**Kick-off: hand tube cutter for plumbing and refrigeration fitters**

Our trade customers want a hand-held rotary tube cutter, with a wheel that parts tube without chips, to sell under several labels. It is a middle-priced tool. Plan for 50,000 a year.

**Work**
- Cut copper, aluminium and thin stainless tube, 4 to 32 mm outside. The tube may be fixed at both ends, so the tool goes on from the side.
- Walls go up to 2 mm on tubes of 10 mm and more, and 0.8 mm on a 4 mm tube.
- Also cut corrugated stainless tube, with a pitch up to 6 mm and crests 3 mm above the valleys.
- The first lap must close on its own start, not run off in a spiral.

**Handling**
- Allow 2 N m from a firm gloved hand if the feed is turned. That must give at least 1,000 N at the tube. Clockwise closes.
- The setting must hold while the tool is swung.
- Nothing may take a permanent set at full hand effort, on any tube in the range.
- Winding the empty tool fully shut must not damage the cutting edge, and nothing may run out of the tool.
- At any setting it fits a pouch of 170 x 70 x 50 mm. It weighs at most 450 g.

**Life on site**
- Expect dust, damp and gloves. Whatever supports the tube must run without oiling.
- Fitters replace worn cutting and running parts on site with pocket tools. Changing the wheel must loosen nothing else.
- The face with the size marking must not rub when the tool is laid on it.

**Making**
We have a general hand-tool works with presses, moulding, machining, grinding and assembly. Regular suppliers cover castings, forgings, cold-formed and sintered parts, springs, rubber, heat treatment, plating and standard components.

---

**What the smallest and largest tubes ask**

1. **The load is 1,250 N.** I take an M8 x 1.25 feed thread and a greased thrust face, with friction of 0.12. The thread costs 0.70 mm of torque arm and the thrust face 0.12 x 7.5 = 0.90 mm. So 2 N m gives 2,000 / 1.60 = 1,250 N. A usual cut should need about 800 N.

2. **The 4 mm tube loads the supports hardest.** Two roller lines and the wheel hold the tube. The roller centres are 15.2 mm apart and the rollers 15 mm across, so they clear each other by 0.2 mm. A 4 mm tube sits 5.7 mm short of their centre line and 9.5 mm from each centre. Each line then carries 1,250 / 2 x 9.5 / 5.7 = 1,040 N. A 32 mm tube gives 660 N.

**A feed that does not grow out of the pouch**

3. **The knob stays in place.** The simpler layout is a screw that travels with its knob. With the same parts it would add the 33.25 mm stroke to 153 mm at full opening: 186 mm, too long. So the screw turns in place and drives a nut in a square slide. Clockwise closing then needs a left-hand thread. Its lead angle of 3.2° is well under the friction angle, so the setting holds. The price is 26.6 turns from end to end.

4. **The knob's skirt covers the thrust bearing.** Starting the knob behind the retaining cap would add about 27 mm and make the tool 180 mm long.

5. **Both stops are inside.** The slide bottoms on the screw's flange when open, leaving 32.8 mm between wheel and rollers. When shut, the nut meets a washer on the screw's tip. The edge is then 1.15 mm deep in a 4 mm tube and 0.35 mm short of the rollers.

**Supporting smooth and corrugated tube**

6. **Each roller line is one steel roller on two dry-lined bushes.** The bushes are 8 mm long and carry the full 1,040 N at 1,040 / (6 x 16) = 11 MPa, without oil. A row of 696 ball bearings would turn more easily, but each bears only roughly 520 to 670 N at rest, and full effort could dent the middle one. The price is a drag of about 0.15 x 3 / 7.5 = 6% of the load. The roller is 100Cr6 at 60 HRC, because a 4 mm stainless tube can press on it with about 1,200 MPa. It is 17.4 mm long and always reaches two crests at 6 mm pitch.

7. **The roller pins unscrew.** They are 6 mm bolt steel at 32 HRC. Even with the whole load at the roller's middle, bending is 1,040 x 19.4 / 4 / 21 = 240 MPa. Each head seats on the frame's outer face, so tightening cannot pull the jaw walls together or spread them.

**Keeping the wheel on its score**

8. **The slide is a folded steel tube, 15 x 14 mm,** case-hardened and ground. It has 0.03 mm a side in its guide. When shut, 28 mm remains guided and the edge can shift 0.03 + 0.06 x 50.5 / 28 = 0.14 mm each way. Over 12 mm flats it can roll 0.06 / 12 = 0.3°.

9. **The wheel is 30 mm across, in 100Cr6 at 60 HRC.** It stands 8.5 mm beyond the slide's cheeks, clear of corrugation crests. A 25 mm wheel would bite with less force, but has 79 mm of edge to wear instead of 94. The bevels are 4 mm deep, twice the thickest wall.

10. **A needle bearing carries the wheel.** HK0509 is rated at about 2 kN static; a ball bearing in the same hub would carry only a fraction of that. Its 5 mm pin is held by a clip, so the wheel comes out alone.

**A frame that is light enough**

11. **The C-frame is die-cast A380 aluminium.** Zinc casts as easily, but barrel, spigot and spine alone hold over 30 cm³. At about 4 g/cm³ more, zinc would add over 120 g to a 405 g tool and break the limit. Pockets from one face core out leg, spine and jaw.

12. **The marked face is held off the bench.** The marking panel is sunk 1 mm. Two ABS pads stand 2 mm proud, so on that side the tool rests on its grip and pads.

**How each piece is made at 50,000 a year**

- Frame: pressure die-cast, then machined and plated. The guide core needs 0.8° of draft, which would leave 0.56 mm a side over 40 mm, so a short push broach sizes that length. It must fit the 65 mm throat.
- Slide: progressive die, folded from 1.5 mm DC01. Pin holes are reamed in line before hardening, with 0.1 mm a face left for grinding.
- Wheel: turned, hardened and ground on bore, collars and bevels.
- Roller pins, wheel pin and feed screw: cold headed, with threads or groove rolled and running faces ground. These need radii and thread run-outs.
- Feed nut: sintered, with one outline along its axis, then tapped.
- Retaining cap: turned from free-cutting steel, with spanner flats milled.
- Knob body and cap: zinc die castings, chrome plated, cored from the ends.
- Grip and pads: moulded ABS, with drafted walls.
- Rollers: turned, hardened and ground on bore and outside.
- Roller shims: blanked steel; one keeps each roller off the near wall.
- Bought: four dry-lined bushes of 6 x 8 x 8 mm, HK0509, 12 x 18 x 1 thrust washer, E-clip, M4 stop screw and washer, M5 knob screw.

**Order of assembly**

1. Press two bushes into a roller, flush with its ends. Stick a shim on with grease, slide both into the jaw and screw the pin through, with thread locker. Repeat.
2. Put the nut in the slide's gap, run the screw in, and fit the stop washer and screw through the fork.
3. Grease this group and push it into the barrel from the rear.
4. Add thrust washer and retaining cap.
5. Fit knob body, grip, knob cap and knob screw.
6. Press the needle bearing into the wheel, set the wheel in the fork, and fit pin and clip.
7. Glue in the pads, run the full stroke and score a sample tube.

**Check against the brief**

- Tubes of 4 to 32 mm, from the side: met, with a 32.8 mm opening.
- Walls: the reach is there, with 1.15 mm at 4 mm; the force for 2 mm walls and for stainless tube is to be tested. A 1 mm wall at 4 mm is the practical limit.
- Corrugated tube: to be tested. The wheel is 2.2 mm wide at 3.3 mm depth, so narrow valleys may touch it. The buyer must name the narrowest; if it is tighter than the wheel, the bevels must be slimmer.
- First lap closes: missed on tubes over 14 mm at full play, otherwise to be tested. Full slide roll would give π x 32 x 0.005 = 0.5 mm on the largest tube, and the wheel pin's 0.04 mm of play in its holes, 14 mm across, makes that π x 32 x (0.005 + 0.04 / 14) = 0.8 mm. The wheel floats 0.35 mm to find its score, enough up to 32 x 0.35 / 0.8 = 14 mm, so the first lap should be light. Before release, guide and wheel pin need closer fits, so that the wheel's whole tilt, with the needle bearing's clearance, stays under 0.35 / (π x 32) = 0.0035 rad. Scoring 32 mm tube must show that they do so and still slide in dust. What has to be worked out is how guide, pin holes and needle bearing share that tilt, as the guide is broached before plating and the holes are reamed before hardening. The model still has the looser fits.
- 1,000 N from 2 N m: met by calculation, 1,250 N.
- Clockwise closes and the setting holds: met.
- No permanent set: met at rollers and wheel by calculation. Good grease may bring friction down to 0.08, and 2 N m then gives 2,000 / (0.53 + 0.60) = 1,770 N. On a 4 mm tube the rollers' bushes then carry 15 MPa, where such bushes bear over 100 MPa, and their pins see at most 340 MPa, well below the yield of steel at 32 HRC. The needle bearing stays under its 2 kN, and the wheel pin sees at most 1,770 x 12.6 / 4 / 12.2 = 460 MPa, where hardened 16MnCr5 yields at roughly 600. The frame is less sure.
- Frame under full effort: to be tested. At 1,250 N I estimate 70 MPa in the spine's corners and 108 MPa at the roller pin holes, against a yield of 160. At 1,770 N the holes would see 153 MPa, too close for an estimate, so they need more metal round them before release, as a smaller thread would leave. Only about 1.5 mm of metal lies outside the M8 threads, because the jaw must stay inside the rollers' radius. Pores in the casting may shorten its life under repeated full-effort cuts; a usual cut gives about 45 MPa in the spine's corners. Fatigue has to be worked out for the number of cuts that the buyer expects.
- Empty closing: to be tested. Plays of 0.1 + 0.1 + 0.02 mm, plus the clearances of needle bearing and roller bushes and the slide's tilt, use most of the 0.35 mm. The length tolerances of frame, slide and feed screw come on top and must be added up before release. If the sum is too great, the feed screw must be shorter, for which a 4 mm tube leaves 1.15 - 0.8 = 0.35 mm. Nothing runs out of the tool.
- Pouch: met at every setting, 153 x 59 x 41 mm.
- Mass: met, about 405 g.
- Supports without oiling: met by dry-lined bushes; dust and damp life is to be tested.
- Renewal on site: met, with a 3 mm key for the rollers and the clip for the wheel. The needle bearing and the roller bushes are pressed in, so a spare wheel or roller must come with its own.
- Marked face: met.
- Middle price: not costed.

design.py (build123d, millimetres) builds the pieces and their assembly, and ends with product, the parts list, where each made piece names the folder of its shop programs. Its other words: bodies: what moves as one, the first standing still; joins: how the copies of a body hold; joints: a tree, each at 0 in the pose drawn; flexible: thin and springy; stops: copies that meet at the end of a range; couples: gears, screws, belts and cables; order: each copy with the way it comes from, and how far; show: about six seconds of the product at work; stands: false if it is held, hung or bolted down; yearly: how many are made in a year; spec: the ratings, loads, sizes and flows of such a product.

FILE: design.py
"""Rotary tube cutter for tubes of 4 to 32 mm, with rollers that run dry."""
from math import cos, radians, sin, sqrt, tan

from build123d import *


# The feed axis is x, with 0 at the barrel's mouth; the spine lies toward +y.

# Frame
FRAME_T, BACK_R, EDGE_R, DRAFT = 30, 10.5, 0.6, 1.5
SPINE_IN, SPINE_OUT, JAW_IN, JAW_OUT, JAW_END = 21.5, 38.5, 51, 72, -13.5
LEAN, LEG_IN, LEG_OUT, LEG_FOOT = 24, -3.5, -25, -16  # the leg's faces cross the axis at LEG_IN and LEG_OUT
LEG_R, LEG_IN_R, JAW_R, JAW_IN_R = 19, 8, 27, 9
LOBE_R, VEE_HALF, VEE_R = 5.5, 5, 4
BARREL_D, BARREL_END, WAIST_D, RIM_R, BLEND_R, FOOT_R = 29.5, -40, 28.5, 1.2, 2, 0.5
WAIST = ((-34, 12), (-27, 20))  # each step: where it crosses the axis, and its lean
PANEL_AT, PANEL_L, PANEL_W, PANEL_DEEP = (-3, 12.3), 24, 6, 1
PARTING_H, PARTING_W = 0.15, 0.4  # the bead that the die's halves leave on the middle plane
POCKET_R, POCKET_H, POCKET_DRAFT = 8.1, 18.7, 1
BAND_X, BAND_DEEP, BAND_R = (15, 20, 44), 0.7, 14  # the pocket runs out along the spine as a sunk band: start, full depth, corner
SLIT_W, SLIT_X, SLIT_R, SLIT_ROOT_R = 4.1, -11.2, 15.4, 1.5
SPIGOT_D, SPIGOT_PITCH, SPIGOT_THREAD = 24, 1, 9  # M24 x 1; seven turns carry the feed force
GUIDE_PLAY, GUIDE_R, GUIDE_L, CORE_DRAFT = 0.06, 1.5, 40, 0.8  # greased; to size over GUIDE_L from the mouth, and widening behind as cored
NOTCH_D, NOTCH_X, NOTCH_H = 12, 3, 20.8  # lets the wheel pin's head and clip enter the mouth

# Pockets that core out leg, spine and jaw from the far face, with ribs at the corners; the spine's tapers toward the leg: from, to, widths, floor
HOLLOWS = [((-8, 17.5), (-1, 27), (7.5, 7.5), 10.5), ((8, 30.2), (46, 30.2), (5.6, 7.5), 7), ((56, 26.5), (61.5, 22), (8.5, 8.5), 8.5)]
HOLLOW_DRAFT = 2

# Pads: centre, length, width, angle from the feed axis
PADS = {"long": ((28.5, 26.3), 20, 6, 0), "short": ((63.5, 0), 14, 5, 90)}
PAD_TOP, PAD_R = 17, 1
PAD_FLOOR, PAD_WALL, PAD_GLUE = 12.2, 1.5, 0.1
WELL_L, WELL_DEEP, WELL_R = 2.5, 0.7, 0.5  # a well under each end of a pad takes its gate's vestige, whichever way round it goes in

# Rollers: each runs on two dry-lined bushes, on a pin that screws into the far wall; roller and shim lie between the pin's shoulder and a seat in the near wall
ROLLER_X, ROLLER_Y = 57, 7.6
ROLLER_D, ROLLER_L, ROLLER_BORE = 15, 17.4, 7.99
ROLLER_BUSH = (6, 8, 8)  # bore, outside, length; pressed in flush with the roller's ends
SHIM_BORE, SHIM_D, SHIM_T = 6.1, 8.8, 1.2
SPOT_X, SPOT_D, SPOT_H = 48.5, 32, 4  # the seat is faced flat, over both stacks at once
AXLE_D, AXLE_L, AXLE_POINT, STACK_PLAY = 5.98, 28.3, 1, 0.15
AXLE_HEAD_D, AXLE_HEAD_T, AXLE_KEY, AXLE_KEY_DEEP = 10, 2, 3, 2.5  # the head seats on the far face, so that the pin can't spread the walls
AXLE_THREAD, AXLE_PITCH = 8, 1  # M8 x 1
AXLE_HOLE, AXLE_HOLE_DEEP = 6, 29

# Wheel
WHEEL_X = 22
WHEEL_OPEN, WHEEL_SHUT = 2.2, 35.45
WHEEL_D, BEVEL_D, WHEEL_T, EDGE_T = 30, 22, 2.6, 0.06
STEP_D, STEP_T, HUB_D, HUB_T = 17, 3.4, 13, 7.2
COLLAR_D, COLLAR_CHAMFER, WHEEL_PLAY, WHEEL_BORE, LEAD_IN = 11.5, 0.5, 0.35, 8.99, 0.25  # the collars run between the cheeks as folded, with more play than these scatter
NEEDLE_BEARING, NEEDLES, NEEDLE_D, CUP_WALL = (5, 9, 9), 10, 1.5, 0.5  # HK0509, greased, in an N6 seat, 2 kN static: shaft, outside, width
PIN_HOLE, PIN_D, PIN_L, PIN_HEAD_D, PIN_HEAD_T, PIN_ROOT_R = 5.03, 4.99, 17, 8, 1.3, 0.5
CLIP_GROOVE, CLIP_GROOVE_W, CLIP_D, CLIP_BACK, CLIP_T, CLIP_PLAY = 4, 0.8, 9, 1.4, 0.7, 0.3  # E-clip DIN 6799 4

# Slide, measured from the wheel pin
SLIDE_W, SLIDE_H, SKIM = 15, 14, 0.1  # as ground, and what the grinding takes off each face
SHEET, BEND_R, SEAM = 1.5, 0.75, 1.8
SLIDE_NOSE, SLIDE_BACK, FORK_H, FORK_NEAR, FORK_FAR, FORK_R = 6.5, 63.5, 8.8, 12.5, 15, 0.8
NUT_L, NUT_FLAT, NUT_R, NUT_BEHIND, NUT_PLAY, NUT_FLOAT = 8, 5.8, 1.5, 3, 0.1, 0.1  # play along the screw, and float a side across it

# Feed screw, M8 x 1.25 left hand and greased, and its thrust bearing
FEED_D, FEED_PITCH = 8, 1.25
FLANGE_D, FLANGE_T, JOURNAL_D, JOURNAL_HOLE, END_PLAY = 18, 2.5, 11.94, 12, 0.1
SQUARE, SQUARE_R, SQUARE_PLAY = 8.5, 1, 0.2
THRUST_D, THRUST_T = 18, 1  # shim ring DIN 988, 12 x 18 x 1
RETAINER_D, RETAINER_WALL, RETAINER_BORE, RETAINER_FLATS, FLATS_L = 26.4, 2.5, 19, 24, 5
RELIEF_D, RELIEF_W = 24.3, 2
STOP_SCREW, STOP_WASHER = (4, 8), (4.3, 9, 0.8)  # ISO 7380 M4 x 8 and ISO 7089 M4
KNOB_SCREW = (5, 10)  # ISO 7045 M5 x 10
STOP_HOLE, KNOB_HOLE = (3.3, 9, 12), (4.2, 8.5, 11)  # drill, depth of thread, depth drilled

# Knob
NECK_X, GRIP_X, CAP_X, KNOB_END = -40.8, -47, -69.5, -81
NECK_D, NECK_BEVEL = 31.6, (1, 2)  # across and along
SEAT_D, SEAT_DRAFT, SKIRT_BORE, KNOB_WALL, BOSS_D = 30.6, 1.3, 28.2, 2.2, 14
KEY_W, KEY_H, KEY_L, KEY_R = 2.4, 1.2, 12, 0.6  # one under each rib of the grip, which bears on the seat as far as they go
KNOB_GAP, SOCKET_FLOOR, CAP_FLOOR, SCREW_HOLE = 0.7, 1.4, 1.6, 5.5  # the knob screw clamps both floors onto the square's end
GRIP_WALL, GRIP_PRESS, CAP_LIP = 1.7, 0.08, 1.3
GRIP_D, RIB_W = (33, 38.5), (4.6, 5.4)  # at the neck and at the cap
RIBS, RIB_H = 10, 1.4
CAP_D, CAP_RIM, CAP_RIM_R, CAP_END_D, CAP_HOLE, CAP_HOLE_DEEP = 38, 4, 0.7, 24, 11.5, 4.2

# Places that follow from the sizes
AXIS_Z = GRIP_D[1] / 2 + RIB_H
FOLDED_W, FOLDED_H = SLIDE_W + 2 * SKIM, SLIDE_H + 2 * SKIM
GUIDE = (SLIDE_W + GUIDE_PLAY, SLIDE_H + GUIDE_PLAY)
FORK_GAP = FOLDED_H - 2 * SHEET
WHEEL_W = FORK_GAP - WHEEL_PLAY
FLANGE_X = WHEEL_OPEN - SLIDE_BACK  # the slide bottoms on the flange
SPIGOT_END = FLANGE_X + END_PLAY
NUT_GAP = NUT_L + NUT_PLAY
NUT_FRONT = NUT_BEHIND + NUT_GAP - SLIDE_BACK
TIP_X = WHEEL_SHUT + NUT_FRONT  # the nut meets the stop washer; at full opening the wheel's edge stays over 1 mm from the stop screw's head
FEED_L = TIP_X - FLANGE_X
FEED_BLANK = FEED_D - 0.65 * FEED_PITCH
CHAMBER = END_PLAY + FLANGE_T + THRUST_T
RETAINER_L = SPIGOT_THREAD + CHAMBER + RETAINER_WALL
SHOULDER = FLANGE_T + THRUST_T + RETAINER_WALL + KNOB_GAP  # from the flange's front to the square
SKIRT_DEEP = NECK_X - FLANGE_X + SHOULDER
GRIP_L, CAP_L = GRIP_X - CAP_X, CAP_X - KNOB_END
BOSS_END = NECK_X - KNOB_END - CAP_HOLE_DEEP - CAP_FLOOR
SQUARE_L = BOSS_END - SOCKET_FLOOR - SKIRT_DEEP
PAD_H = PAD_TOP - PAD_FLOOR
ROLLER_AT = [(ROLLER_X, -ROLLER_Y), (ROLLER_X, ROLLER_Y)]
STACK_END = ROLLER_L / 2
AXLE_SHOULDER = FRAME_T / 2 - STACK_END - STACK_PLAY
AXLE_BLANK = AXLE_THREAD - 0.65 * AXLE_PITCH
UP = (Align.CENTER, Align.CENTER, Align.MIN)
DOWN = (Align.CENTER, Align.CENTER, Align.MAX)


def slope(angle):
    return tan(radians(angle))


def outline(*corners):
    """A polygon to add to the open sketch; a corner's third number is its radius."""
    with BuildSketch(mode=Mode.PRIVATE) as sketch:
        with BuildLine():
            Polyline(*[c[:2] for c in corners], close=True)
        make_face()
        for x, y, radius in [c for c in corners if len(c) == 3]:
            fillet(sketch.vertices().sort_by_distance((x, y, 0))[0], radius)
    return sketch.sketch


def turned(*corners):
    """An outline of (radius, z) corners, revolved about z."""
    with BuildPart(mode=Mode.PRIVATE) as part:
        with BuildSketch(Plane.XZ):
            add(outline(*corners))
        revolve(axis=Axis.Z)
    return part.part


def ring(bore, outside, thickness):
    with BuildPart() as part:
        Cylinder(outside / 2, thickness, align=UP)
        Hole(bore / 2)
    return part.part


def roller_pocket(mouth=JAW_END - 1):
    """The room for both roller stacks, and its band along the spine."""
    def wider(y):
        return (ROLLER_Y + SHIM_D / 2 - y) * slope(POCKET_DRAFT)

    back, corner = ROLLER_X + POCKET_R, ROLLER_Y + POCKET_R * slope(35)
    (start, full, turn), floor = BAND_X, SPINE_IN + BAND_DEEP
    with BuildPart(mode=Mode.PRIVATE) as pocket:
        with BuildSketch():
            add(outline((start, SPINE_IN - 0.3), (start - wider(mouth), mouth), (back + wider(mouth), mouth), (back, corner, POCKET_R),
                        (turn, floor, BAND_R), (full, floor, BAND_R)))
        extrude(amount=FRAME_T / 2, both=True)
        with BuildSketch(Plane.YZ):
            ends = [(y, POCKET_H / 2 + wider(y)) for y in (mouth, floor + 1)]
            add(outline(*ends, *[(y, -z) for y, z in ends[::-1]]))
        extrude(amount=JAW_OUT, mode=Mode.INTERSECT)
        fillet([edge for edge in pocket.edges() if edge.center().Y > mouth + 1 and edge.center().X > start and abs(edge.center().Z) > 1], 0.6)
    return pocket.part


def wheel_slit(mouth=LEG_FOOT - 1):
    """The room for the wheel in barrel and leg, drafted like the roller pocket and round at its root."""
    with BuildPart(mode=Mode.PRIVATE) as slit:
        with BuildSketch():
            with Locations((WHEEL_OPEN, 0)):
                Circle(SLIT_R)
            add(outline((WHEEL_OPEN - SLIT_R, 0), (WHEEL_OPEN - SLIT_R, mouth), (BAND_X[1], mouth), (BAND_X[1], SLIT_R), (WHEEL_OPEN, SLIT_R)))
            split(bisect_by=Plane((SLIT_X, GUIDE[0] / 2, 0), z_dir=(1, -slope(POCKET_DRAFT), 0)))
        extrude(amount=SLIT_W, both=True)
        for side in (1, -1):
            split(bisect_by=Plane((0, SLIT_R, side * SLIT_W / 2), z_dir=(0, -slope(POCKET_DRAFT), -side)))
        fillet([edge for edge in slit.edges() if edge.center().Y > mouth + 1 and edge.center().X < BAND_X[0] and abs(edge.center().Z) > 1], SLIT_ROOT_R)
    return slit.part


def guide_core():
    """The tapered hole that is cored through the barrel from its rear; it has the guide's size at GUIDE_L from the mouth."""
    under = (GUIDE_L + 0.5) * slope(CORE_DRAFT)
    with BuildPart(mode=Mode.PRIVATE) as core:
        with BuildSketch(Plane.YZ.offset(0.5)):
            RectangleRounded(GUIDE[0] - 2 * under, GUIDE[1] - 2 * under, GUIDE_R - under)
        extrude(amount=SPIGOT_END - 1.5, taper=-CORE_DRAFT)
    return core.part


def hollow(start, end, widths, floor):
    """A drafted pocket with round ends, which may taper from one to the other."""
    run, (first, last) = Vector(end) - Vector(start), [width / 2 for width in widths]
    lean = (last - first) / run.length
    a, b, c, d = [(x - r * lean, side * r * sqrt(1 - lean ** 2)) for side in (-1, 1) for x, r in ((0, first), (run.length, last))]
    with BuildPart(mode=Mode.PRIVATE) as pocket:
        with BuildSketch(Plane((*start, -FRAME_T / 2), x_dir=run, z_dir=(0, 0, 1))):
            with BuildLine():
                Line(a, b)
                ThreePointArc(b, (run.length + last, 0), d)
                Line(d, c)
                ThreePointArc(c, (-first, 0), a)
            make_face()
        extrude(amount=floor + FRAME_T / 2, taper=HOLLOW_DRAFT)
        fillet(pocket.edges().group_by(Axis.Z)[-1], 1.5)
    return pocket.part


def pad_recess(centre, length, width, angle):
    """The room for a pad, which is glued onto the land between two wells."""
    with BuildPart(mode=Mode.PRIVATE) as recess:
        with BuildSketch(Plane.XY.offset(-WELL_DEEP)):
            RectangleRounded(length + 2 * PAD_GLUE, width + 2 * PAD_GLUE, PAD_R)
        extrude(amount=PAD_H, taper=-3)
        fillet(recess.edges().group_by(Axis.Z)[0], WELL_R)
        with BuildSketch():
            Rectangle(length - 2 * WELL_L, 2 * width)
        extrude(amount=-2 * WELL_DEEP, taper=-30, mode=Mode.SUBTRACT)
    return Location((*centre, PAD_FLOOR), (0, 0, angle)) * recess.part


def frame_casting():
    """The frame's cast shape, without spigot and guide."""
    def leg(x, y):
        return x + y * slope(LEAN), y

    with BuildPart() as frame:
        # Leg, spine and jaw, drafted from the middle plane, with a round back
        with BuildSketch() as plan:
            add(outline(leg(LEG_OUT, LEG_FOOT - 2), leg(LEG_IN, LEG_FOOT - 2), (*leg(LEG_IN, SPINE_IN), LEG_IN_R),
                        (JAW_IN, SPINE_IN, JAW_IN_R), (JAW_IN, VEE_HALF, LOBE_R), (ROLLER_X, 0, VEE_R), (JAW_IN, -VEE_HALF, LOBE_R),
                        (JAW_IN, JAW_END, LOBE_R - 0.5), (JAW_OUT, JAW_END), (JAW_OUT, SPINE_OUT, JAW_R), (*leg(LEG_OUT, SPINE_OUT), LEG_R)))
        extrude(amount=FRAME_T / 2)
        draft(frame.faces() - frame.faces().filter_by(Axis.Z), Plane.XY, DRAFT)
        fillet(frame.edges().group_by(Axis.Z)[-1].sort_by(Axis.Y)[-1], BACK_R)
        fillet(frame.edges().group_by(Axis.Z)[-1].sort_by_distance((WHEEL_X, SPINE_IN, 0))[0], EDGE_R)
        mirror(about=Plane.XY)
        # Barrel, with a drafted mouth, blended into the leg's back
        with BuildPart() as barrel:
            with BuildSketch(Plane.YZ):
                Circle(BARREL_D / 2)
            extrude(amount=BARREL_END)
            fillet(barrel.edges().sort_by(Axis.X)[0], RIM_R)
            for side in (1, -1):
                split(bisect_by=Plane((0, 0, 0), z_dir=(-1, 0, -side * slope(DRAFT))))
        fillet([edge for edge in frame.edges(Select.NEW) if edge.center().X < LEG_OUT / 2], BLEND_R)
        # The leg's foot wraps round the barrel
        with BuildSketch(Plane.YZ):
            Rectangle(FRAME_T, 2 * FRAME_T, align=(Align.MAX, Align.CENTER))
            Ellipse(-LEG_FOOT, FRAME_T / 2 + 0.1, mode=Mode.SUBTRACT)
        extrude(amount=BARREL_END, mode=Mode.SUBTRACT)
        fillet([edge for edge in frame.edges(Select.NEW) if edge.center().X < LEG_OUT * 0.7], FOOT_R)
        # Waist between two slanted steps
        with BuildPart(mode=Mode.SUBTRACT) as waist:
            with BuildSketch(Plane.YZ):
                Circle(0.6 * BARREL_D)
                Circle(WAIST_D / 2, mode=Mode.SUBTRACT)
            extrude(amount=2 * BARREL_END)
            for (x, lean), way in zip(WAIST, (1, -1)):
                split(bisect_by=Plane((x, 0, 0), z_dir=(way, -way * slope(lean), 0)))
        pocket = roller_pocket()
        add(pocket, mode=Mode.SUBTRACT)
        # Parting line, round the outline on the middle plane
        middles = [section(part, Plane.XY, mode=Mode.PRIVATE) for part in (barrel.part, waist.part, pocket)]
        with BuildSketch() as parting:
            add([plan.sketch, middles[0]])
            add(middles[1:], mode=Mode.SUBTRACT)
            split(bisect_by=Plane.ZX.offset(LEG_FOOT))
            fillet(parting.vertices().sort_by_distance((JAW_OUT, JAW_END, 0))[0], EDGE_R)
            offset(amount=PARTING_H)
            split(bisect_by=Plane.YZ.offset(BARREL_END + RIM_R + 0.5))
        extrude(amount=PARTING_W / 2, both=True)
        add([wheel_slit(), *(hollow(*sizes) for sizes in HOLLOWS)], mode=Mode.SUBTRACT)
        # Sunk panel for the size marking, and the pads' recesses
        with BuildSketch(Plane.XY.offset(FRAME_T / 2 - PANEL_DEEP)):
            with Locations(PANEL_AT):
                RectangleRounded(PANEL_W - 0.6, PANEL_L - 0.6, 0.8, rotation=-LEAN)
        extrude(amount=2 * PANEL_DEEP, taper=-25, mode=Mode.SUBTRACT)
        add([pad_recess(*sizes) for sizes in PADS.values()], mode=Mode.SUBTRACT)
    return frame.part


def make_frame():
    with BuildPart() as frame:
        add(frame_casting())
        # Threaded spigot for the retaining cap
        with BuildSketch(Plane.YZ.offset(BARREL_END)):
            Circle(SPIGOT_D / 2)
        extrude(amount=SPIGOT_END - BARREL_END)
        chamfer(frame.edges().sort_by(Axis.X)[0], 0.6)
        # Guide: the cored hole, with the taper shaved out of its front part
        add(guide_core(), mode=Mode.SUBTRACT)
        with BuildSketch(Plane.YZ.offset(1)):
            RectangleRounded(*GUIDE, GUIDE_R)
        extrude(amount=-GUIDE_L - 2, mode=Mode.SUBTRACT)
        with Locations((NOTCH_X, 0, 0)):
            Cylinder(NOTCH_D / 2, NOTCH_H, mode=Mode.SUBTRACT)
        # Flat seat for the roller stacks; holes for their pins, tapped in the far wall and blind in the near one
        with Locations((SPOT_X, 0, STACK_END + SHIM_T)):
            Cylinder(SPOT_D / 2, SPOT_H, align=DOWN, mode=Mode.SUBTRACT)
        with Locations(*[Plane((x, y, -FRAME_T / 2), z_dir=(0, 0, -1)) for x, y in ROLLER_AT]):
            CounterBoreHole(AXLE_HOLE / 2, AXLE_THREAD / 2, FRAME_T / 2, AXLE_HOLE_DEEP)
    return frame.part


def make_pad(kind):
    _, length, width, _ = PADS[kind]
    with BuildPart() as pad:
        with BuildSketch():
            RectangleRounded(length, width, PAD_R + 0.2)
        extrude(amount=PAD_H, taper=1)
        fillet(pad.edges().group_by(Axis.Z)[-1], 0.8)
        # Cored from below
        with BuildPart(mode=Mode.SUBTRACT) as core:
            with BuildSketch():
                RectangleRounded(length - 2 * PAD_WALL, width - 2 * PAD_WALL, 0.7)
            extrude(amount=PAD_H - PAD_WALL, taper=1.5)
            fillet(core.edges().group_by(Axis.Z)[-1], 0.5)
    return pad.part


def make_long_pad():
    return make_pad("long")


def make_short_pad():
    return make_pad("short")


def make_slide():
    """A tube folded from strip, with its seam on the open side of the jaw, and ground on its four faces."""
    with BuildPart() as slide:
        with BuildSketch(Plane.YZ.offset(-SLIDE_BACK)):
            RectangleRounded(FOLDED_W, FOLDED_H, BEND_R + SHEET)
            RectangleRounded(FOLDED_W - 2 * SHEET, FOLDED_H - 2 * SHEET, BEND_R, mode=Mode.SUBTRACT)
            Rectangle(SLIDE_W, SEAM, align=(Align.MAX, Align.CENTER), mode=Mode.SUBTRACT)
            Rectangle(SLIDE_W, SLIDE_H, mode=Mode.INTERSECT)
        extrude(amount=SLIDE_BACK + SLIDE_NOSE)
        # Fork for the wheel
        for depth, side in ((FORK_NEAR, 1), (FORK_FAR, -1)):
            with BuildSketch(Plane.XZ):
                with Locations((SLIDE_NOSE, 0)):
                    RectangleRounded(2 * (SLIDE_NOSE + depth), FORK_H, FORK_R)
            extrude(amount=side * SLIDE_W, mode=Mode.SUBTRACT)
        # Gap for the feed nut, through all but the closed wall
        with BuildSketch(Plane.YZ.offset(NUT_FRONT)):
            Rectangle(2 * SLIDE_W, 2 * SLIDE_H)
            Rectangle(SLIDE_W, FOLDED_H - 2 * (BEND_R + SHEET), align=(Align.MIN, Align.CENTER), mode=Mode.SUBTRACT)
        extrude(amount=-NUT_GAP, mode=Mode.SUBTRACT)
        with Locations(Plane.YX.offset(SLIDE_H / 2)):
            CounterSinkHole(PIN_HOLE / 2, PIN_HOLE / 2 + PIN_ROOT_R, counter_sink_angle=90)
    return slide.part


def nut_section():
    """The slide's outline less its closed wall, so that the guide takes the nut's torque."""
    side, below = SLIDE_H / 2 - NUT_FLOAT, NUT_FLOAT - SLIDE_W / 2
    return outline((-side, below, NUT_R), (side, below, NUT_R), (side, NUT_FLAT, NUT_R), (-side, NUT_FLAT, NUT_R))


def make_feed_nut():
    with BuildPart() as nut:
        with BuildSketch():
            add(nut_section())
        extrude(amount=NUT_L)
        Hole(FEED_D / 2)
    return nut.part


def flange_profile(stock=0):
    """The feed screw's neck, flange and journal as (radius, z), from the flange's front."""
    neck, rim, journal, thrust = FEED_BLANK / 2, FLANGE_D / 2, JOURNAL_D / 2 + stock, FLANGE_T + stock
    return [(neck, 0, 0.5), (rim, 0, 0.4), (rim, thrust, 0.4), (journal, thrust), (journal, SHOULDER)]

def make_feed_screw():
    with BuildPart() as screw:
        add(turned((0, -FEED_L), (FEED_BLANK / 2, -FEED_L), (FEED_D / 2, 0.4 - FEED_L), (FEED_D / 2, -FEED_PITCH),
                   (FEED_BLANK / 2, -FEED_PITCH), *flange_profile(), (0, SHOULDER)))
        with BuildSketch(Plane.XY.offset(SHOULDER)):
            RectangleRounded(SQUARE, SQUARE, SQUARE_R)
        extrude(amount=SQUARE_L)
        # Tapped for the stop screw and the knob screw
        for end, (d, _), (drill, thread, deep) in ((Plane.YX.offset(FEED_L), STOP_SCREW, STOP_HOLE),
                                                   (Plane.XY.offset(SHOULDER + SQUARE_L), KNOB_SCREW, KNOB_HOLE)):
            with Locations(end):
                CounterBoreHole(drill / 2, d / 2, thread, deep)
    return screw.part

def make_retaining_cap():
    bore, relief, outside = SPIGOT_D / 2, RELIEF_D / 2, RETAINER_D / 2
    floor = SPIGOT_THREAD + CHAMBER
    with BuildPart() as cap:
        add(turned((bore, 0), (outside - 0.3, 0), (outside, 0.3), (outside, RETAINER_L - 0.5), (outside - 0.5, RETAINER_L),
                   (JOURNAL_HOLE / 2, RETAINER_L), (JOURNAL_HOLE / 2, floor), (RETAINER_BORE / 2, floor), (RETAINER_BORE / 2, SPIGOT_THREAD),
                   (relief, SPIGOT_THREAD), (relief, SPIGOT_THREAD - RELIEF_W), (bore, SPIGOT_THREAD - RELIEF_W)))
        # Flats for a 24 mm spanner
        with Locations(*[(0, side * (RETAINER_FLATS + FLATS_L) / 2, RETAINER_L) for side in (1, -1)]):
            Box(RETAINER_D, FLATS_L, FLATS_L, align=DOWN, mode=Mode.SUBTRACT)
    return cap.part


def keys(length):
    """The keys between knob body and grip, drafted like the seat."""
    with BuildPart(mode=Mode.PRIVATE) as key:
        for z in (0, length):
            less = z * slope(SEAT_DRAFT)
            with BuildSketch(Plane.XY.offset(z)):
                with Locations((SEAT_D / 2 + KEY_H - less, 0)):
                    RectangleRounded(KEY_H + 1, KEY_W - 2 * less, KEY_R, align=(Align.MAX, Align.CENTER))
        loft()
    with BuildPart(mode=Mode.PRIVATE) as pattern:
        with PolarLocations(0, RIBS):
            add(key.part)
    return pattern.part


def make_knob_body():
    neck, seat, bore = NECK_D / 2, SEAT_D / 2, SKIRT_BORE / 2
    step, top = NECK_X - GRIP_X, SKIRT_DEEP + KNOB_WALL
    with BuildPart() as body:
        add(turned((bore, 0), (neck - NECK_BEVEL[0], 0), (neck, NECK_BEVEL[1], 1), (neck + step * slope(1), step), (seat, step),
                   (seat - (top - step) * slope(SEAT_DRAFT), top, 0.8), (BOSS_D / 2 + 0.2, top, 1), (BOSS_D / 2, BOSS_END),
                   (SCREW_HOLE / 2, BOSS_END), (SCREW_HOLE / 2 + 0.2, SKIRT_DEEP), (bore - SKIRT_DEEP * slope(1), SKIRT_DEEP, 0.4)))
        # Keys for the grip and blind square socket for the feed screw
        with Locations((0, 0, step)):
            add(keys(KEY_L))
        with BuildSketch(Plane.YX.offset(SOCKET_FLOOR - BOSS_END)):
            RectangleRounded(SQUARE + SQUARE_PLAY, SQUARE + SQUARE_PLAY, SQUARE_R)
        extrude(amount=SQUARE_L, taper=-1.5, mode=Mode.SUBTRACT)
    return body.part


def make_grip():
    bore, wide = (SEAT_D - GRIP_PRESS) / 2, GRIP_D[1] / 2 - GRIP_WALL
    flare = (GRIP_D[1] - GRIP_D[0]) / 2 * (1 - KEY_L / GRIP_L)
    with BuildPart() as grip:
        for z, d, width in zip((0, GRIP_L), GRIP_D, RIB_W):
            rib_r = (width ** 2 / 4 + RIB_H ** 2) / (2 * RIB_H)
            with BuildSketch(Plane.XY.offset(z)):
                Circle(d / 2)
                with PolarLocations(d / 2 + RIB_H - rib_r, RIBS):
                    Circle(rib_r)
        loft()
        # Tapered seat with keyways, and the wide end cored to an even wall
        add(turned((0, 0), (bore, 0), (bore - KEY_L * slope(SEAT_DRAFT), KEY_L), (wide - flare, KEY_L, 0.5), (wide, GRIP_L), (0, GRIP_L)), mode=Mode.SUBTRACT)
        add(keys(KEY_L + 1), mode=Mode.SUBTRACT)
    return grip.part


def make_knob_cap():
    rim, lip, hole, screw = CAP_D / 2, GRIP_D[1] / 2 - GRIP_WALL - 0.1, CAP_HOLE / 2, SCREW_HOLE / 2
    seat = CAP_L - CAP_HOLE_DEEP
    with BuildPart() as cap:
        # A shell with a rim that holds the grip on its shoulder, a lip that centres it, and a boss that bears on the knob body
        add(turned((lip - 1.5, -CAP_LIP), (lip - 0.2, -CAP_LIP), (lip, 0), (rim, 0, CAP_RIM_R), (rim - 0.1, CAP_RIM, 2), (CAP_END_D / 2, CAP_L, 0.8),
                   (hole, CAP_L), (hole - 0.2, seat, 0.4), (screw, seat), (screw + 0.1, seat - CAP_FLOOR), (hole + 1.6, seat - CAP_FLOOR),
                   (hole + 1.8, CAP_L - KNOB_WALL, 0.8), (CAP_END_D / 2 - 1, CAP_L - KNOB_WALL, 0.8), (lip - 1.7, CAP_RIM + 0.5, 2)))
    return cap.part


def wheel_side(stock=0):
    """One side of the wheel as (radius, z): collar, hub, step, web and bevel."""
    hub, step, web = HUB_T / 2, STEP_T / 2, WHEEL_T / 2
    return [(COLLAR_D / 2 - COLLAR_CHAMFER - stock, WHEEL_W / 2 + stock), (COLLAR_D / 2, WHEEL_W / 2 - COLLAR_CHAMFER),
            (COLLAR_D / 2, hub + 0.5), (HUB_D / 2, hub), (HUB_D / 2, step + 0.4), (HUB_D / 2 + 0.4, step),
            (STEP_D / 2 - 0.3, step), (STEP_D / 2 + 0.4, web), (BEVEL_D / 2 + 2 * stock, web), (WHEEL_D / 2 + stock, EDGE_T / 2 + stock)]


def make_wheel():
    side = [(WHEEL_BORE / 2, WHEEL_W / 2), *wheel_side()]
    with BuildPart() as wheel:
        add(turned(*side, *[(r, -z) for r, z in side[::-1]]))
        chamfer(wheel.edges().group_by(Axis.Z)[-1].sort_by(SortBy.RADIUS)[0], LEAD_IN)
    return wheel.part


def wheel_pin_profile(d):
    """Head and shank as (radius, z), from the face under the head."""
    head = PIN_HEAD_D / 2
    return [(0, -PIN_HEAD_T), (head, -PIN_HEAD_T, 0.6), (head, 0), (d / 2, 0, PIN_ROOT_R), (d / 2, PIN_L, 0.6), (0, PIN_L)]


def make_wheel_pin():
    with BuildPart() as pin:
        add(turned(*wheel_pin_profile(PIN_D)))
        with Locations((0, 0, SLIDE_H + CLIP_PLAY)):
            add(ring(CLIP_GROOVE, PIN_HEAD_D, CLIP_GROOVE_W), mode=Mode.SUBTRACT)
    return pin.part


def roller_pin_profile(d):
    """Point, shank, the thread's blank and head as (radius, z), from the face under the head."""
    blank, head = AXLE_BLANK / 2, AXLE_HEAD_D / 2
    return [(0, -AXLE_L), (d / 2 - AXLE_POINT * slope(30), -AXLE_L), (d / 2, AXLE_POINT - AXLE_L), (d / 2, -AXLE_SHOULDER), (blank, -AXLE_SHOULDER),
            (blank, 0, 0.3), (head, 0), (head, AXLE_HEAD_T, 1), (0, AXLE_HEAD_T)]


def make_roller_pin():
    with BuildPart() as pin:
        add(turned(*roller_pin_profile(AXLE_D)))
        with Locations((0, 0, -AXLE_SHOULDER)):
            Cylinder(AXLE_THREAD / 2, AXLE_SHOULDER - AXLE_PITCH, align=UP)
        with BuildSketch(Plane.XY.offset(AXLE_HEAD_T)):
            RegularPolygon(AXLE_KEY / 2, 6, major_radius=False)
        extrude(amount=-AXLE_KEY_DEEP, mode=Mode.SUBTRACT)
    return pin.part


def make_roller():
    with BuildPart() as roller:
        add(ring(ROLLER_BORE, ROLLER_D, ROLLER_L))
        chamfer(roller.edges().filter_by(GeomType.CIRCLE).group_by(SortBy.RADIUS)[-1], 0.3)
        chamfer(roller.edges().filter_by(GeomType.CIRCLE).group_by(SortBy.RADIUS)[0], LEAD_IN)
    return roller.part


def make_roller_shim():
    return ring(SHIM_BORE, SHIM_D, SHIM_T)


# Bought parts
def make_needle_cup(shaft, outside, width):
    with BuildPart() as cup:
        Cylinder(outside / 2, width)
        fillet(cup.edges().filter_by(GeomType.CIRCLE), 0.4)
        Cylinder(outside / 2 - CUP_WALL, width - 2 * CUP_WALL, mode=Mode.SUBTRACT)
        Hole(shaft / 2 + 0.3)
    return cup.part


def make_needles(shaft, outside, width):
    middle, room = (shaft + NEEDLE_D) / 2, width - 2 * CUP_WALL
    with BuildPart() as needles:
        Cylinder(middle + NEEDLE_D / 4, room - 0.2)  # the cage
        Hole(middle - NEEDLE_D / 5)
        with PolarLocations(middle, NEEDLES):
            Cylinder(NEEDLE_D / 2 - 0.01, room - 1.2)
    return needles.part


def make_clip():
    with BuildPart() as clip:
        with BuildSketch():
            # Reliefs between the three teeth
            Circle(CLIP_D / 2)
            with BuildSketch(mode=Mode.SUBTRACT):
                Circle(CLIP_D / 2 - CLIP_BACK)
                Rectangle(CLIP_D, CLIP_BACK, mode=Mode.SUBTRACT)
                split(bisect_by=Plane.ZY.offset(0.3))
            Circle(CLIP_GROOVE / 2, mode=Mode.SUBTRACT)
            add(outline((0, -1.7), (1.5, -1.7), (CLIP_D / 2, -2.6), (CLIP_D / 2, 2.6), (1.5, 1.7), (0, 1.7)), mode=Mode.SUBTRACT)
        extrude(amount=CLIP_T)
    return clip.part


def make_stop_screw():
    d, length = STOP_SCREW
    with BuildPart() as screw:
        add(turned((0, -length), (d / 2 - 0.45, -length), (d / 2, 0.5 - length), (d / 2, 0), (3.8, 0), (3.8, 0.4), (3, 1.7, 2), (1.6, 2.2), (0, 2.2)))
        with BuildSketch(Plane.XY.offset(2.2)):
            RegularPolygon(1.25, 6, major_radius=False)
        extrude(amount=-1.3, mode=Mode.SUBTRACT)
    return screw.part


def make_knob_screw():
    d, length = KNOB_SCREW
    with BuildPart() as screw:
        add(turned((0, -length), (d / 2 - 0.6, -length), (d / 2, 0.6 - length), (d / 2, 0), (4.75, 0), (4.75, 2.7, 1.5), (2.5, 3.7), (0, 3.7)))
        with BuildSketch(Plane.XY.offset(3.7)):
            Rectangle(4.9, 1)
            Rectangle(1, 4.9)
        extrude(amount=-2.2, mode=Mode.SUBTRACT)
    return screw.part


def at(x, y=0, z=0):
    """A point of the product, from the barrel's mouth."""
    return [x, y, AXIS_Z + z]


def rearward(x):
    """On the feed axis, with the piece's z toward the knob."""
    return Location(at(x), (0, -90, 0))


def forward(x):
    return Location(at(x), (0, 90, 0))


def pad_place(kind):
    centre, _, _, angle = PADS[kind]
    return Location(at(*centre, PAD_FLOOR), (0, 0, angle))


if __name__ == "__main__":
    roller, bush, shim = make_roller(), ring(*ROLLER_BUSH), make_roller_shim()
    roller_pin = make_roller_pin()
    assembly = Compound(children=[
        Pos(at(0)) * make_frame(),  # Frame-1
        pad_place("long") * make_long_pad(),  # Long pad-1
        pad_place("short") * make_short_pad(),  # Short pad-1
        *[Location(at(x, y, -FRAME_T / 2), (180, 0, 0)) * roller_pin for x, y in ROLLER_AT],  # Roller pin
        *[Pos(at(x, y, -STACK_END)) * roller for x, y in ROLLER_AT],  # Roller
        *[Pos(at(x, y, z)) * bush for x, y in ROLLER_AT for z in (-STACK_END, STACK_END - ROLLER_BUSH[2])],  # Roller bush
        *[Pos(at(x, y, STACK_END)) * shim for x, y in ROLLER_AT],  # Roller shim
        Pos(at(WHEEL_X)) * make_slide(),  # Slide-1
        rearward(WHEEL_X + NUT_FRONT) * make_feed_nut(),  # Feed nut-1
        Pos(at(WHEEL_X)) * make_wheel(),  # Cutting wheel-1
        Pos(at(WHEEL_X)) * make_needle_cup(*NEEDLE_BEARING),  # Needle cup-1
        Pos(at(WHEEL_X)) * make_needles(*NEEDLE_BEARING),  # Needles-1
        Pos(at(WHEEL_X, 0, -SLIDE_H / 2)) * make_wheel_pin(),  # Wheel pin-1
        Location(at(WHEEL_X, 0, SLIDE_H / 2 + CLIP_PLAY), (0, 0, 60)) * make_clip(),  # Pin clip-1
        rearward(FLANGE_X) * make_feed_screw(),  # Feed screw-1
        forward(TIP_X) * ring(*STOP_WASHER),  # Stop washer-1
        forward(TIP_X + STOP_WASHER[2]) * make_stop_screw(),  # Stop screw-1
        rearward(FLANGE_X - FLANGE_T) * ring(JOURNAL_HOLE, THRUST_D, THRUST_T),  # Thrust washer-1
        rearward(SPIGOT_END + SPIGOT_THREAD) * make_retaining_cap(),  # Retaining cap-1
        rearward(NECK_X) * make_knob_body(),  # Knob body-1
        rearward(GRIP_X) * make_grip(),  # Grip-1
        rearward(CAP_X) * make_knob_cap(),  # Knob cap-1
        rearward(KNOB_END + CAP_HOLE_DEEP) * make_knob_screw(),  # Knob screw-1
    ])

TRAVEL = [WHEEL_OPEN - WHEEL_X, WHEEL_SHUT - WHEEL_X]
FEED_RATIO = FEED_PITCH / 360
TURNS = [t / FEED_RATIO for t in TRAVEL]
FRONT, REAR, ABOVE, BELOW = [1, 0, 0], [-1, 0, 0], [0, 0, 1], [0, 0, -1]
INTO_FORK = [[SLIDE_NOSE + COLLAR_D / 2 + 0.4, 0, 0], [0, -35, 0]]
HK0509 = "drawn cup needle bearing HK0509, 5 x 9 x 9"
KNOB_TORQUE, WHEEL_LOAD, CUTTING_FORCE = 2, 1250, 800  # N m of a firm hand; newtons that it gives at the wheel; newtons for a usual cut


def thread(male, d, pitch, start, end):
    return {"male": male, "d": d, "pitch": pitch, "from": start, "to": end}


def stack_steps(n):
    """The bushes are pressed into the roller, and its shim is stuck on with grease; the pin's point lines them up as it is screwed in."""
    steps = [{"put": [f"Roller-{n + 1}"]},
             {"put": [f"Roller bush-{2 * n + 1}"], "from": BELOW, "travel": 10},
             {"put": [f"Roller bush-{2 * n + 2}"], "from": ABOVE, "travel": 10},
             {"put": [f"Roller shim-{n + 1}"], "from": ABOVE, "travel": 8}]
    return [{"group": f"stack {n + 1}", "steps": steps}, {"put": [f"@stack {n + 1}"], "from": REAR, "travel": 16},
            {"put": [f"Roller pin-{n + 1}"], "from": BELOW, "travel": 32}]


product = {
    "name": "Tube cutter, 4 to 32 mm",
    "yearly": 50000,
    "pieces": {
        "Frame": {"folder": "frame", "material": "aluminium A380", "finish": "chrome",
                  "threads": [thread(True, SPIGOT_D, SPIGOT_PITCH, [SPIGOT_END, 0, 0], [SPIGOT_END + SPIGOT_THREAD, 0, 0]),
                              *[thread(False, AXLE_THREAD, AXLE_PITCH, [x, y, AXLE_PITCH - FRAME_T / 2], [x, y, -POCKET_H / 2]) for x, y in ROLLER_AT]]},
        "Long pad": {"folder": "long_pad", "material": "ABS", "finish": "#f58a1a plastic"},
        "Short pad": {"folder": "short_pad", "material": "ABS", "finish": "#f58a1a plastic"},
        "Roller pin": {"folder": "roller_pin", "material": "bolt steel 23MnB4", "finish": "blackened steel",
                       "threads": [thread(True, AXLE_THREAD, AXLE_PITCH, [0, 0, -AXLE_SHOULDER], [0, 0, -AXLE_PITCH])]},
        "Roller": {"folder": "roller", "material": "bearing steel 100Cr6", "finish": "blackened steel"},
        "Roller shim": {"folder": "roller_shim", "material": "steel DC01", "finish": "zinc steel"},
        "Slide": {"folder": "slide", "material": "steel DC01", "finish": "blackened steel"},
        "Feed nut": {"folder": "feed_nut", "material": "sintered steel", "finish": "blackened steel",
                     "threads": [thread(False, FEED_D, FEED_PITCH, [0, 0, 0], [0, 0, NUT_L])]},
        "Cutting wheel": {"folder": "cutting_wheel", "material": "bearing steel 100Cr6", "finish": "blackened steel"},
        "Wheel pin": {"folder": "wheel_pin", "material": "case-hardening steel 16MnCr5", "finish": "blackened steel"},
        "Feed screw": {"folder": "feed_screw", "material": "steel C45", "finish": "blackened steel",
                       "threads": [thread(True, FEED_D, FEED_PITCH, [0, 0, -FEED_L], [0, 0, -FEED_PITCH])]},
        "Retaining cap": {"folder": "retaining_cap", "material": "free-cutting steel 11SMnPb30", "finish": "zinc steel",
                          "threads": [thread(False, SPIGOT_D, SPIGOT_PITCH, [0, 0, 0], [0, 0, SPIGOT_THREAD - RELIEF_W])]},
        "Knob body": {"folder": "knob_body", "material": "zinc", "finish": "chrome"},
        "Grip": {"folder": "grip", "material": "ABS", "finish": "#f58a1a plastic"},
        "Knob cap": {"folder": "knob_cap", "material": "zinc", "finish": "chrome"},
        "Roller bush": {"bought": "dry-lined bush, 6 x 8 x 8", "material": "steel strip lined with bronze and PTFE", "finish": "steel", "grams": 1.3},
        "Needle cup": {"bought": HK0509, "material": "case-hardened sheet steel", "finish": "bright steel", "grams": 1.1},
        "Needles": {"bought": HK0509, "material": "bearing steel 100Cr6 needles in a steel cage", "finish": "bright steel", "grams": 0.9},
        "Pin clip": {"bought": "DIN6799 4", "finish": "blackened steel", "flexible": True},
        "Thrust washer": {"bought": "shim ring 12 x 18 x 1, steel, DIN 988", "material": "steel strip, cold rolled", "finish": "steel", "grams": 1.1},
        "Stop washer": {"bought": "ISO7089 M4"},
        "Stop screw": {"bought": "ISO7380 M4x8"},
        "Knob screw": {"bought": "ISO7045 M5x10"},
    },
    # The nut floats in the slide's gap, and shims, wheel pin and thrust washer are captive but free to creep round
    "bodies": {
        "frame": ["Frame-1"],
        "knob": ["Feed screw-1", "Stop washer-1", "Stop screw-1", "Knob body-1", "Grip-1", "Knob cap-1", "Knob screw-1"],
        "slide": ["Slide-1", "Feed nut-1", "Wheel pin-1", "Pin clip-1"],
        "wheel": ["Cutting wheel-1", "Needle cup-1"],
        "needles": ["Needles-1"],
        **{f"roller {k}": [f"Roller-{k}", f"Roller bush-{2 * k - 1}", f"Roller bush-{2 * k}"] for k in (1, 2)},
    },
    "joins": [
        ["Long pad-1", "Frame-1", "glue"], ["Short pad-1", "Frame-1", "glue"],
        ["Grip-1", "Knob body-1", "press"],
        ["Needle cup-1", "Cutting wheel-1", "press"], ["Pin clip-1", "Wheel pin-1", "snap"],
        *[[f"Roller bush-{k}", f"Roller-{(k + 1) // 2}", "press"] for k in range(1, 5)],
        # These are screwed, with a thread locker that their tools can undo
        ["Roller pin-1", "Frame-1", "glue"], ["Roller pin-2", "Frame-1", "glue"],
        ["Retaining cap-1", "Frame-1", "glue"], ["Stop screw-1", "Feed screw-1", "glue"], ["Knob screw-1", "Feed screw-1", "glue"],
    ],
    "joints": [
        {"name": "knob", "type": "hinge", "on": "frame", "moves": "knob", "at": at(FLANGE_X), "axis": FRONT, "range": TURNS},
        {"name": "feed", "type": "slide", "on": "frame", "moves": "slide", "at": at(0), "axis": FRONT, "range": TRAVEL},
        {"name": "wheel", "type": "hinge", "on": "slide", "moves": "wheel", "at": at(WHEEL_X), "axis": ABOVE},
        {"name": "needles", "type": "hinge", "on": "wheel", "moves": "needles", "at": at(WHEEL_X), "axis": ABOVE},
        *[{"name": f"roller {k + 1}", "type": "hinge", "on": "frame", "moves": f"roller {k + 1}",
           "at": at(*ROLLER_AT[k]), "axis": ABOVE} for k in range(2)],
    ],
    "couples": [{"follows": "feed", "drive": "knob", "ratio": FEED_RATIO, "left": True, "between": ["Feed nut-1", "Feed screw-1"]}],
    "stops": [{"joint": "feed", "at": TRAVEL[0], "between": ["Slide-1", "Feed screw-1"]},
              {"joint": "feed", "at": TRAVEL[1], "between": ["Feed nut-1", "Stop washer-1"]}],
    "order": [
        {"put": ["Frame-1"]},
        *stack_steps(1), *stack_steps(0),
        {"group": "feed", "steps": [
            {"put": ["Slide-1"]},
            {"put": ["Feed nut-1"], "from": ABOVE, "travel": 16},
            {"put": ["Feed screw-1"], "from": REAR, "travel": 30},
            {"put": ["Stop washer-1"], "from": FRONT, "travel": 48},
            {"put": ["Stop screw-1"], "from": FRONT, "travel": 55}]},
        {"put": ["@feed"], "from": REAR, "travel": 92},
        {"put": ["Thrust washer-1"], "from": REAR, "travel": 16},
        {"put": ["Retaining cap-1"], "from": REAR, "travel": 28},
        {"put": ["Knob body-1"], "from": REAR, "travel": 38},
        {"put": ["Grip-1"], "from": REAR, "travel": 32},
        {"put": ["Knob cap-1"], "from": REAR, "travel": 12},
        {"put": ["Knob screw-1"], "from": REAR, "travel": 18},
        {"group": "wheel", "steps": [
            {"put": ["Cutting wheel-1"]},
            {"put": ["Needle cup-1", "Needles-1"], "from": ABOVE, "travel": 12}]},
        {"put": ["@wheel"], "path": INTO_FORK},
        {"put": ["Wheel pin-1"], "from": BELOW, "travel": 28},
        {"put": ["Pin clip-1"], "from": [-cos(radians(60)), -sin(radians(60)), 0], "travel": 10},
        {"put": ["Long pad-1", "Short pad-1"], "from": ABOVE, "travel": 8},
    ],
    "show": [
        {"move": {"knob": TURNS[0]}, "seconds": 1.5},
        {"move": {"knob": TURNS[1] - 720}, "seconds": 2.5},
        {"move": {"knob": TURNS[1], "wheel": 360, **{f"roller {k}": 720 for k in (1, 2)}}, "seconds": 2, "steady": True},
    ],
    "stands": False,

    "spec": {
        "size": [153, 58, 41],
        "grams": 405,
        "work": [{"drive": "knob", "by": "hand", "out": "feed", "travel": WHEEL_SHUT - WHEEL_OPEN, "newtons": CUTTING_FORCE}],
        "loads": [{"joint": "feed", "newtons": WHEEL_LOAD}, {"joint": "knob", "newton_metres": KNOB_TORQUE},
                  {"on": "Cutting wheel-1", "newtons": WHEEL_LOAD, "way": REAR, "at": at(WHEEL_X + WHEEL_D / 2)},
                  {"on": "Frame-1", "newtons": WHEEL_LOAD, "way": FRONT, "at": at(ROLLER_X)}],
    },
}
